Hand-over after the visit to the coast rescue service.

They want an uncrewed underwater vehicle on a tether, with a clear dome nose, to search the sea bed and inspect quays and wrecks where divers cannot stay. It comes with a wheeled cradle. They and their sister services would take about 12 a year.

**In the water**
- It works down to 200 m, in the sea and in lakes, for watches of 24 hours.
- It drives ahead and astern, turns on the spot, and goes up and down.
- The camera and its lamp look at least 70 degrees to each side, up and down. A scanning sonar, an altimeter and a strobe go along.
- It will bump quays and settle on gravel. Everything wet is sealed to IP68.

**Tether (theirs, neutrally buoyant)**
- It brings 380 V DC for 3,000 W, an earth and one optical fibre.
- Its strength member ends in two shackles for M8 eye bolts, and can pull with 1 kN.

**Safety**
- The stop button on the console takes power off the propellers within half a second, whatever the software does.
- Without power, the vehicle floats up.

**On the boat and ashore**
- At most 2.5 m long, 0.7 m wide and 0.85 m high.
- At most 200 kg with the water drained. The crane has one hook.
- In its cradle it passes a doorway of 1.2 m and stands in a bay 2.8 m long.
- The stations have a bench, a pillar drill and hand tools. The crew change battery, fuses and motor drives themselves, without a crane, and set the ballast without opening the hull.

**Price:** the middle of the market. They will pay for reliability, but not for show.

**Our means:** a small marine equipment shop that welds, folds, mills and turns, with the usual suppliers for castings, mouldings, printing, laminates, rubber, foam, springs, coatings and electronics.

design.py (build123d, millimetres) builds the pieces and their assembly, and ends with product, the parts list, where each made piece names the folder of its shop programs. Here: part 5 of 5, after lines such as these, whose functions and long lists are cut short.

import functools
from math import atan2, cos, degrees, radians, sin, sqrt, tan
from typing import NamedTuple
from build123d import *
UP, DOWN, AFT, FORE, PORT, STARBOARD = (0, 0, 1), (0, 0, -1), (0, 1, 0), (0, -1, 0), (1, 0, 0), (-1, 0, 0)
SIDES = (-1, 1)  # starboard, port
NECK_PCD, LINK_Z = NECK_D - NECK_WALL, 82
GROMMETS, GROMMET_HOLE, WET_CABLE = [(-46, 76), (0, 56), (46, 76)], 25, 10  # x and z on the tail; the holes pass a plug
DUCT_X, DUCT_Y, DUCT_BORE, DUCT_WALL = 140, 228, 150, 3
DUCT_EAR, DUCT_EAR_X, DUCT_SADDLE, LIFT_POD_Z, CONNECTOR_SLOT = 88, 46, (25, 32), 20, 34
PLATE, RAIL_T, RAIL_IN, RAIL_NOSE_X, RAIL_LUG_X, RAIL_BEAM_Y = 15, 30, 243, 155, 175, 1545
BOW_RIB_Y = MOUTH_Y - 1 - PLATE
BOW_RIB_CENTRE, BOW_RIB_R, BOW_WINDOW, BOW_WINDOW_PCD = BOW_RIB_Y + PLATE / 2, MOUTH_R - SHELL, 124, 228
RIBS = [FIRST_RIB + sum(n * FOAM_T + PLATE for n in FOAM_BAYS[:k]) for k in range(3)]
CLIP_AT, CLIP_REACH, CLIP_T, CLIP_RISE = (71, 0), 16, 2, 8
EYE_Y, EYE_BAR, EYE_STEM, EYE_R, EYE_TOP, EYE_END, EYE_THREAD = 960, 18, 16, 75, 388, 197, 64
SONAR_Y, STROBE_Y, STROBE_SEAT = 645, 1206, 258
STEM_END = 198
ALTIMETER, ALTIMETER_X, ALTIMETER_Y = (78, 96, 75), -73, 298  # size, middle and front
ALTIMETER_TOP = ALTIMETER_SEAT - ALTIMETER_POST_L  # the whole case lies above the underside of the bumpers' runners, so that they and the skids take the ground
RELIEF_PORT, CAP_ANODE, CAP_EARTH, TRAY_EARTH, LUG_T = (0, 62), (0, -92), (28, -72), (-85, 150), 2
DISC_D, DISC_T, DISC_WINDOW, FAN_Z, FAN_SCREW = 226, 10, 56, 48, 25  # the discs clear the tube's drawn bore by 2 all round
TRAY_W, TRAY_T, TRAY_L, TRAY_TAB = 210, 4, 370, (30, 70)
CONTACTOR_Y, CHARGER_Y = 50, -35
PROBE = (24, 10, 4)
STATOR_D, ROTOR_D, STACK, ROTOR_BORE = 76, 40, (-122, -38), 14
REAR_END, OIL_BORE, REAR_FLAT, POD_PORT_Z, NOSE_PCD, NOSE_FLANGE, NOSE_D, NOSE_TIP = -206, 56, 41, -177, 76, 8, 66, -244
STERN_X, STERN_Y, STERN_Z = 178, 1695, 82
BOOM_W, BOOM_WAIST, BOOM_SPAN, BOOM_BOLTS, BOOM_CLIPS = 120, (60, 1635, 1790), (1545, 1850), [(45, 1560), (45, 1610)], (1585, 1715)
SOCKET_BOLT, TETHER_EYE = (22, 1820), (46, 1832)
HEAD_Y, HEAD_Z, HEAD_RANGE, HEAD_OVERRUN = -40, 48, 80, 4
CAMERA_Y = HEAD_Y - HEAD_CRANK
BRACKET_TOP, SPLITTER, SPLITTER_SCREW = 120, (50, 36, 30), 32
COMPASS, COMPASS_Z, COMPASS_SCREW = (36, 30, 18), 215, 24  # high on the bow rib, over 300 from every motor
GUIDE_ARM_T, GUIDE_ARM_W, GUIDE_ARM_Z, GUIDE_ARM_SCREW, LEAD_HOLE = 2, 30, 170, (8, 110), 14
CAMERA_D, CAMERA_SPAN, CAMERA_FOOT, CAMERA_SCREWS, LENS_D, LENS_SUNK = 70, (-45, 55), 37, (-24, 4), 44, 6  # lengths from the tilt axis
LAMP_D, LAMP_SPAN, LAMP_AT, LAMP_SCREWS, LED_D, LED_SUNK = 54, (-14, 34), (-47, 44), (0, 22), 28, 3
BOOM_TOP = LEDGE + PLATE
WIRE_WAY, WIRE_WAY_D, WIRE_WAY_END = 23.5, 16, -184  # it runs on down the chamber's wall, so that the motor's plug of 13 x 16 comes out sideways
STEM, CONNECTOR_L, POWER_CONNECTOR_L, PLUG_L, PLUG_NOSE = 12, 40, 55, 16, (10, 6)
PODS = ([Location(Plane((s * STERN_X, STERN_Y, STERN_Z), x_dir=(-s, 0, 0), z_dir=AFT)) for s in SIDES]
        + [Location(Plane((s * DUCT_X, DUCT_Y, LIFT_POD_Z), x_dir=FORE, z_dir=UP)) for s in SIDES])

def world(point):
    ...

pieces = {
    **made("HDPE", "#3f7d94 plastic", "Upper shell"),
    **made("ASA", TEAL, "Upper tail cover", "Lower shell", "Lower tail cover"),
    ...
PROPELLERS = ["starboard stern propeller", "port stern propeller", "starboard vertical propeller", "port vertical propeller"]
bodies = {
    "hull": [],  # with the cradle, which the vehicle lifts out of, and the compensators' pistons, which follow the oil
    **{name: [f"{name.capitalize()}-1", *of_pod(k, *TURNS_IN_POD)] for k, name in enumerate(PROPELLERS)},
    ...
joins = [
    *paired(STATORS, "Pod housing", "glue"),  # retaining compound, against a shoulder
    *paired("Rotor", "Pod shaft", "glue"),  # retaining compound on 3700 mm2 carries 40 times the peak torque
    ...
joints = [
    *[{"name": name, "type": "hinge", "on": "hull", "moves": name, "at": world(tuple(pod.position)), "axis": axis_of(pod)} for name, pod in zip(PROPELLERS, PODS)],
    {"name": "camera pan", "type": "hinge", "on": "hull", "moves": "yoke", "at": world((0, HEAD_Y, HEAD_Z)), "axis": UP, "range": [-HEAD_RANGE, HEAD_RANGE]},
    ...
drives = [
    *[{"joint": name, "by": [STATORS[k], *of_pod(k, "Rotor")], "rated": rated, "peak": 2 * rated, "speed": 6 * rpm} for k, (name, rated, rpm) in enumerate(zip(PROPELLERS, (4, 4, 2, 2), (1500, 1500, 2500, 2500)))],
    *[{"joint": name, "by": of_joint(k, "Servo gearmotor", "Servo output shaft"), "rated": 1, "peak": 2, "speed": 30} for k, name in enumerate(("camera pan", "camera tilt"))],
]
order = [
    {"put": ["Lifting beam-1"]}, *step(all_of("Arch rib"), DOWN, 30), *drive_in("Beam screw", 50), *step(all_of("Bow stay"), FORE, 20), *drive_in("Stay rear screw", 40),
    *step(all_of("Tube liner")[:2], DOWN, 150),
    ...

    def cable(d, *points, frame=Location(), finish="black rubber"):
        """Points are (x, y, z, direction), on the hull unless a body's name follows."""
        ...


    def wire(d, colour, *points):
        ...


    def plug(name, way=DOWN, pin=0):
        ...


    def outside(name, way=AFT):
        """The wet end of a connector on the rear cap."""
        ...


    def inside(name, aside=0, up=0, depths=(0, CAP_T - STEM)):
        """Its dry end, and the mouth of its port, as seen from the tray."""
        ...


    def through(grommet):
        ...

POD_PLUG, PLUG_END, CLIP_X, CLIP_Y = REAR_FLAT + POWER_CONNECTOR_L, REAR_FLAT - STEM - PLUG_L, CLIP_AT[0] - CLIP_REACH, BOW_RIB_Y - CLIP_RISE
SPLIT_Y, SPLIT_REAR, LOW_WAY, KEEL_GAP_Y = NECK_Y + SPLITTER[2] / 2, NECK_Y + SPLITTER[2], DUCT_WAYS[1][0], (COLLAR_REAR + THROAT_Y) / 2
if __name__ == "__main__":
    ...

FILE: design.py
    NAMED_SIDES, POLES, WINDOW_Y = list(zip(SIDES, ("starboard", "port"))), list(zip(SIDES, ("red", "black"))), (TRAY_L + DISC_T) / 2

    def down_pan_axis(x):
        over = GUIDE_ARM_Z + 32
        return [(x, SPLIT_Y, LINK_Z + SPLITTER[1] / 2, UP), (x, SPLIT_Y, GUIDE_ARM_Z, UP), (x, SPLIT_Y - 32, over, FORE), (x, HEAD_Y + 30, over, FORE),
                (x, HEAD_Y, GUIDE_ARM_Z + 3, DOWN, "yoke"), (x, HEAD_Y, GUIDE_ARM_Z - 8, DOWN, "yoke")]

    cables = [
        cable(WET_CABLE, (0, SOCKET_BOLT[1] - 28, BOOM_TOP + 19, FORE), *[(0, y + s * 8, BOOM_TOP + CLIP_RISE, FORE) for s, y in zip(SIDES, BOOM_CLIPS)][::-1], *through(GROMMETS[1]),
              (-22, 1440, -15, (-0.5, -0.1, -1)), outside("tether", FORE)),  # two cores, earth and the fibre
        *[cable(WET_CABLE, (s * (STERN_X - POD_PLUG), STERN_Y + POD_PORT_Z, STERN_Z, (-s, 0, 0)), *through(GROMMETS[1 + s]), (s * 52, 1436, 20, (0.3 * s, -0.1, -1)), outside(f"{side} stern", FORE)) for s, side in NAMED_SIDES],
        *[cable(WET_CABLE, outside(f"{side} vertical"), (s * 31, 1426, 28, (-0.15 * s, 0, 1)), (s * 24, 1425, 68, (-0.15 * s, 0, 1)), (s * 20, 1388, 105, FORE), (s * 20, RIBS[0] - PLATE, 105, FORE),
                (s * CLIP_X, CLIP_Y + 38, 75, FORE), *[(s * CLIP_X, CLIP_Y, CLIP_AT[1] + z, DOWN) for z in (37, -14)],
                (s * 16, 265, LOW_WAY, FORE), (s * 16, 160, LOW_WAY, FORE), (s * 88, 80, -146, (s, 0, -0.3)), (s * DUCT_X, DUCT_Y - POD_PLUG, LIFT_POD_Z + POD_PORT_Z, AFT)) for s, side in NAMED_SIDES],
        cable(8, outside("dome"), (0, 1419, 45, UP), (0, 1376, 88, FORE), (0, RIBS[0] - PLATE, 88, FORE), (32, BOW_RIB_CENTRE, LINK_Z, FORE), (0, 250, LINK_Z, FORE), (0, SPLIT_REAR, LINK_Z, FORE)),
        *[cable(d, outside(name), (s * 16, 1400, -12, UP), (s * 9, 1400, 70, UP), (s * 9, 1400, 110, UP), (s * 9, 1375, 135, FORE), (s * 9, y + 60, 135, FORE), (0, y, STEM_END, UP))
          for d, name, s, y in ((6, "sonar", 1, SONAR_Y), (5, "strobe", -1, STROBE_Y))],
        *[cable(3.2, (PLUG_END, y, POD_PORT_Z, STARBOARD), (y, 13, POD_PORT_Z, AFT), (y, WIRE_WAY, POD_PORT_Z + 12, UP), (y, WIRE_WAY, STACK[0] - 10, UP), frame=pod, finish=f"{colour} plastic")
          for pod in PODS for y, colour in ((-3.4, "red"), (0, "yellow"), (3.4, "black"))],  # phases
        *[cable(2, (PLUG_END, 0, POD_PORT_Z - 3, STARBOARD), (0, 13, POD_PORT_Z - 3, AFT), (0, WIRE_WAY + 3, POD_PORT_Z + 12, UP), (0, WIRE_WAY + 3, STACK[0] - 10, UP), frame=pod, finish="grey plastic")
          for pod in PODS],  # Hall sensors

        wire(5, "orange", *inside("tether", 3), (-48, 349, -40, FORE)),
        wire(3, "yellow", *inside("tether", -5, 3), (-64, 300, -35, FORE), (-72, WINDOW_Y, 26, FORE), (-70, 90, 10, FORE), (-70, -82, 14, FORE)),  # the fibre
        wire(2.5, "green", *inside("tether", 0, -6), (-46, 360, -56, (1, 0, -0.8)), (-CAP_EARTH[0] - 4, 373, -67, AFT)),  # earth, from the tether to the cap and on to the tray
        wire(2.5, "green", (-CAP_EARTH[0], 373, -75, FORE), (-42, 330, -73, (-1, -1, 0.1)), (-76, 270, -45, (-0.3, -1, 1)), (-82, WINDOW_Y, 30, FORE), (TRAY_EARTH[0], TRAY_EARTH[1] + 5, TRAY_T + LUG_T, DOWN)),
        wire(3, "orange", *inside("tether", -2, -2), (-62, 345, -44, FORE), (-62, 275, -38, (0, -1, 0.4)), (-62, WINDOW_Y + 10, 32, (0.1, -1, 0.2)), (-50, 150, 24, FORE)),  # to the stop relay
        *[wire(8, colour, (55, 290 + s * 5, -45, PORT), (85, 290 + s * 5, -15, UP), (64, WINDOW_Y, 50 + s * 5, (-0.3, -1, 0)), (35, 80, 34 + s * 5, FORE)) for s, colour in POLES],  # converter to bus bars
        *[wire(8, colour, *[(x, CHARGER_Y + s * 8, z, way) for x, z, way in ((-75, -48, STARBOARD), (-101, -22, UP), (-101, 8, UP), (-75, 34, PORT), (-64, 34, PORT))]) for s, colour in POLES],  # battery to charger
        *[wire(8, colour, (s * 8 - 37, 0, 25, AFT), (s * 8 - 37, 20, 25, AFT)) for s, colour in POLES],  # charger to bus bars
        wire(2, "white", *[(x, CHARGER_Y + 25, z, way) for x, z, way in ((-75, -42, STARBOARD), (-99, -18, UP), (-99, 4, UP), (-64, 28, PORT))]),  # the battery's thermistor
        *[wire(4, colour, (x + 2.5 * s, 80, 34, AFT), (x + 2.5 * s, 209, 34, AFT)) for s, colour in POLES for x in (-11, 11)],
        *[wire(4, colour, *[(x + 2.5 * s, y, z, way) for y, z, way in ((80, 41, AFT), (WINDOW_Y - 20, 61, AFT), (290, 61, AFT), (307, 44, DOWN))]) for s, colour in POLES for x in (-11, 11)],
        *[wire(8, "black", *inside(f"{side} stern", depths=[PLUG_L]), (s * 63, 342, 34, FORE), (s * 52, 312, 33, (-s, -1, 0))) for s, side in NAMED_SIDES],
        *[wire(8, "black", *inside(f"{side} vertical", depths=[PLUG_L]), (s * 36, 275, 70, FORE), (s * 36, 249, 44, DOWN)) for s, side in NAMED_SIDES],
        wire(3, "grey", *inside("sonar"), (20, 345, 52, FORE), (20, WINDOW_Y, 52, FORE), (20, -115, 62, FORE), plug("sonar")),
        wire(3, "grey", *inside("strobe"), (-20, 345, 52, FORE), (-20, WINDOW_Y, 52, FORE), (-20, 20, 55, FORE), (8, -75, 54, (0.2, -1, 0)), plug("strobe")),
        wire(3, "red", *inside("dome", 3), (3, WINDOW_Y, 70, FORE), (27, -125, 70, FORE), plug("dome")),
        wire(5, "grey", *inside("dome", -3), (-3, WINDOW_Y, 70, FORE), (-45, -70, 68, FORE), (-45, -102, 36, DOWN)),
        wire(3, "grey", *inside("depth"), (62, 340, -40, FORE), (72, WINDOW_Y, 30, FORE), (72, 0, 55, FORE), (61, -140, 54, FORE), plug("depth")),
        wire(2, "grey", (PROBE[0] / 2, 313, -105, PORT), (48, 302, -86, (1, -0.5, 0.8)), (78, 260, -35, (0.2, -1, 1.2)), (80, WINDOW_Y, 30, FORE), (78, -142, 50, FORE), plug("leak")),
        wire(2, "grey", (PROBE[0] / 2, -183, -105, PORT), (77, -180, -74, (1, 0, 1)), (109, -178, 2, UP), (91, -171, 46, (-1, 0.3, 0)), plug("leak", pin=1.6)),
        *[wire(1.6, colour, (30, -209 - s, 40, PORT), (46 + s, -192, 40, AFT), (46 + s, -183, 39, AFT), plug("fan", pin=s)) for s, colour in POLES],
        wire(2, "blue", (-75, -60, -42, STARBOARD), (-99, -60, -18, UP), (-99, -60, 4, UP), (-82, -82, 22, FORE)),
        wire(3, "red", (35, 20, 15, FORE), (35, -21, 15, FORE)),
        wire(3, "red", (47, -47, 24, UP), (47, -64, 46, FORE), plug("supply")),
        wire(3, "red", (15, -49, 12, STARBOARD), (-2, -69, 14, FORE), (-10, -92, 16, (-1, -1, 0))),
        wire(2, "blue", plug("contactor", UP), (26, -62, 44, AFT), (10, 20, 36, AFT)),
        wire(2, "blue", plug("stop", UP), (2, -80, 44, AFT), (-4, -5, 50, AFT), (-41, 86, 55, AFT), (-41, 110, 39, DOWN)),
        wire(3, "blue", plug("computer", UP), (-6, -127, 54, STARBOARD), (-24, -127, 36, DOWN)),
        wire(3, "blue", plug("drives", UP), (68, -62, 44, AFT), (60, 110, 35, AFT), (44, 209, 33, (-0.3, 1, 0))),
        *[wire(3, "blue", (s * 52, 266, 33, (s, 0, 0)), (s * 65, 279, 33, AFT), (s * 52, 292, 33, (-s, 0, 0))) for s in SIDES],
        wire(3, "blue", (32, 351, 28, AFT), (21, 362, 28, STARBOARD), (-21, 362, 28, STARBOARD), (-32, 351, 28, FORE)),

        cable(4, (SPLITTER[0] / 2, SPLIT_Y, LINK_Z - 10, PORT), (50, SPLIT_Y - 2, 45, DOWN), (52, SPLIT_Y - 5, -60, DOWN), (52, 10, -130, FORE), (16, HEAD_Y, -130, STARBOARD)),  # pan
        cable(4, *down_pan_axis(-2.6), (-24, HEAD_Y, 140, STARBOARD, "yoke"), (-110, HEAD_Y - 20, 138, (-1, -0.6, -0.2), "yoke"), (-165, CAMERA_Y, HEAD_Z + 16, DOWN, "yoke")),  # tilt
        cable(5, *down_pan_axis(2.2), (28, HEAD_Y, 135, PORT, "yoke"), (80, CAMERA_Y + 15, 90, DOWN, "yoke"), (CAMERA_D / 2, CAMERA_Y, HEAD_Z, STARBOARD, "camera")),  # it enters on the tilt axis
        cable(4, (0, CAMERA_Y + 26, HEAD_Z + CAMERA_D / 2, UP, "camera"), (LAMP_AT[0] + 25, CAMERA_Y + 26, HEAD_Z + LAMP_AT[1] + 10, STARBOARD, "camera")),  # lamp
        cable(4, (-9, SPLIT_REAR, LINK_Z, AFT), (-9, 280, LINK_Z, AFT), (0, BOW_RIB_Y - COMPASS[2] / 2, COMPASS_Z - COMPASS[1] / 2, UP)),  # compass
        cable(7, (SPLITTER[0] / 2, SPLIT_Y + 8, LINK_Z + 8, PORT), (58, SPLIT_Y + 10, 55, DOWN), (50, SPLIT_Y + 12, -20, (-0.4, 0.1, -1)), (0, DUCT_Y - 10, LOW_WAY, AFT),
              *[(0, KEEL_GAP_Y, z, DOWN) for z in (-170, ALTIMETER_TOP - 7)], (ALTIMETER_X + ALTIMETER[0] / 2, ALTIMETER_Y + 16, ALTIMETER_TOP - 52, STARBOARD)),  # altimeter, between the ducts' backs
    ]

    def running(*turns):
        """Turns of each propeller, counted for thrust ahead or down."""
        return dict(zip(PROPELLERS, [360 * t * way for t, way in zip(turns, SIDES * 2)]))

    product = {
        "name": "Tethered underwater vehicle (ROV) with a dome bow, in its cradle",
        "yearly": 12,
        "pieces": pieces,
        "bodies": bodies,
        "joins": joins,
        "joints": joints,
        "drives": drives,
        "tools": [{"on": "Camera-1", "at": world((0, CAMERA_Y + CAMERA_SPAN[0], HEAD_Z)), "payload_kg": 0}],  # camera and lamp are the head's whole load
        # It swims level and 16 N light, with its centre of gravity 41 under its centre of buoyancy, which rights it with up to 72 N m. The vertical pair works 680 ahead of both:
        # 26 N each, a quarter of their thrust, hold 30 degrees of pitch, and the stern pair drives down or up that slope. In air it hangs on its one eye, 7 degrees bow down.
        "cables": cables,
        "order": order,
        "show": [
            {"light": True, "seconds": 0.5},
            {"move": {**running(0, 0, 3, 3), "camera tilt": 60}, "seconds": 1.5},
            {"move": {**running(4, 4, 4, 4), "camera tilt": 0, "camera pan": -70}, "seconds": 1.5, "steady": True},
            {"move": {**running(8, 1, 5, 5), "camera tilt": -45, "camera pan": 70}, "seconds": 2, "steady": True},
            {"move": {**running(11, 4, 3, 3), "camera tilt": 0, "camera pan": 0}, "seconds": 1.5},
        ],
        "spec": {"grams": 268000, "depth_m": 200, "volts": 380, "watts": 3000, "ip": 68, "use": "vehicle, outdoor, wet",
                 "loads": [{"on": "Lifting eye-1", "newtons": 3500, "way": UP, "at": world((0, EYE_Y, EYE_TOP))},
                           {"on": "Lifting eye-1", "newtons": 3500, "way": (0, -0.64, 0.77), "at": world((0, EYE_Y - 48, EYE_TOP - 25))},
                           {"on": "Tether boom-1", "newtons": 1000, "way": (0, 0.8, 0.6), "at": world((0, TETHER_EYE[1], BOOM_TOP))}]},
    }
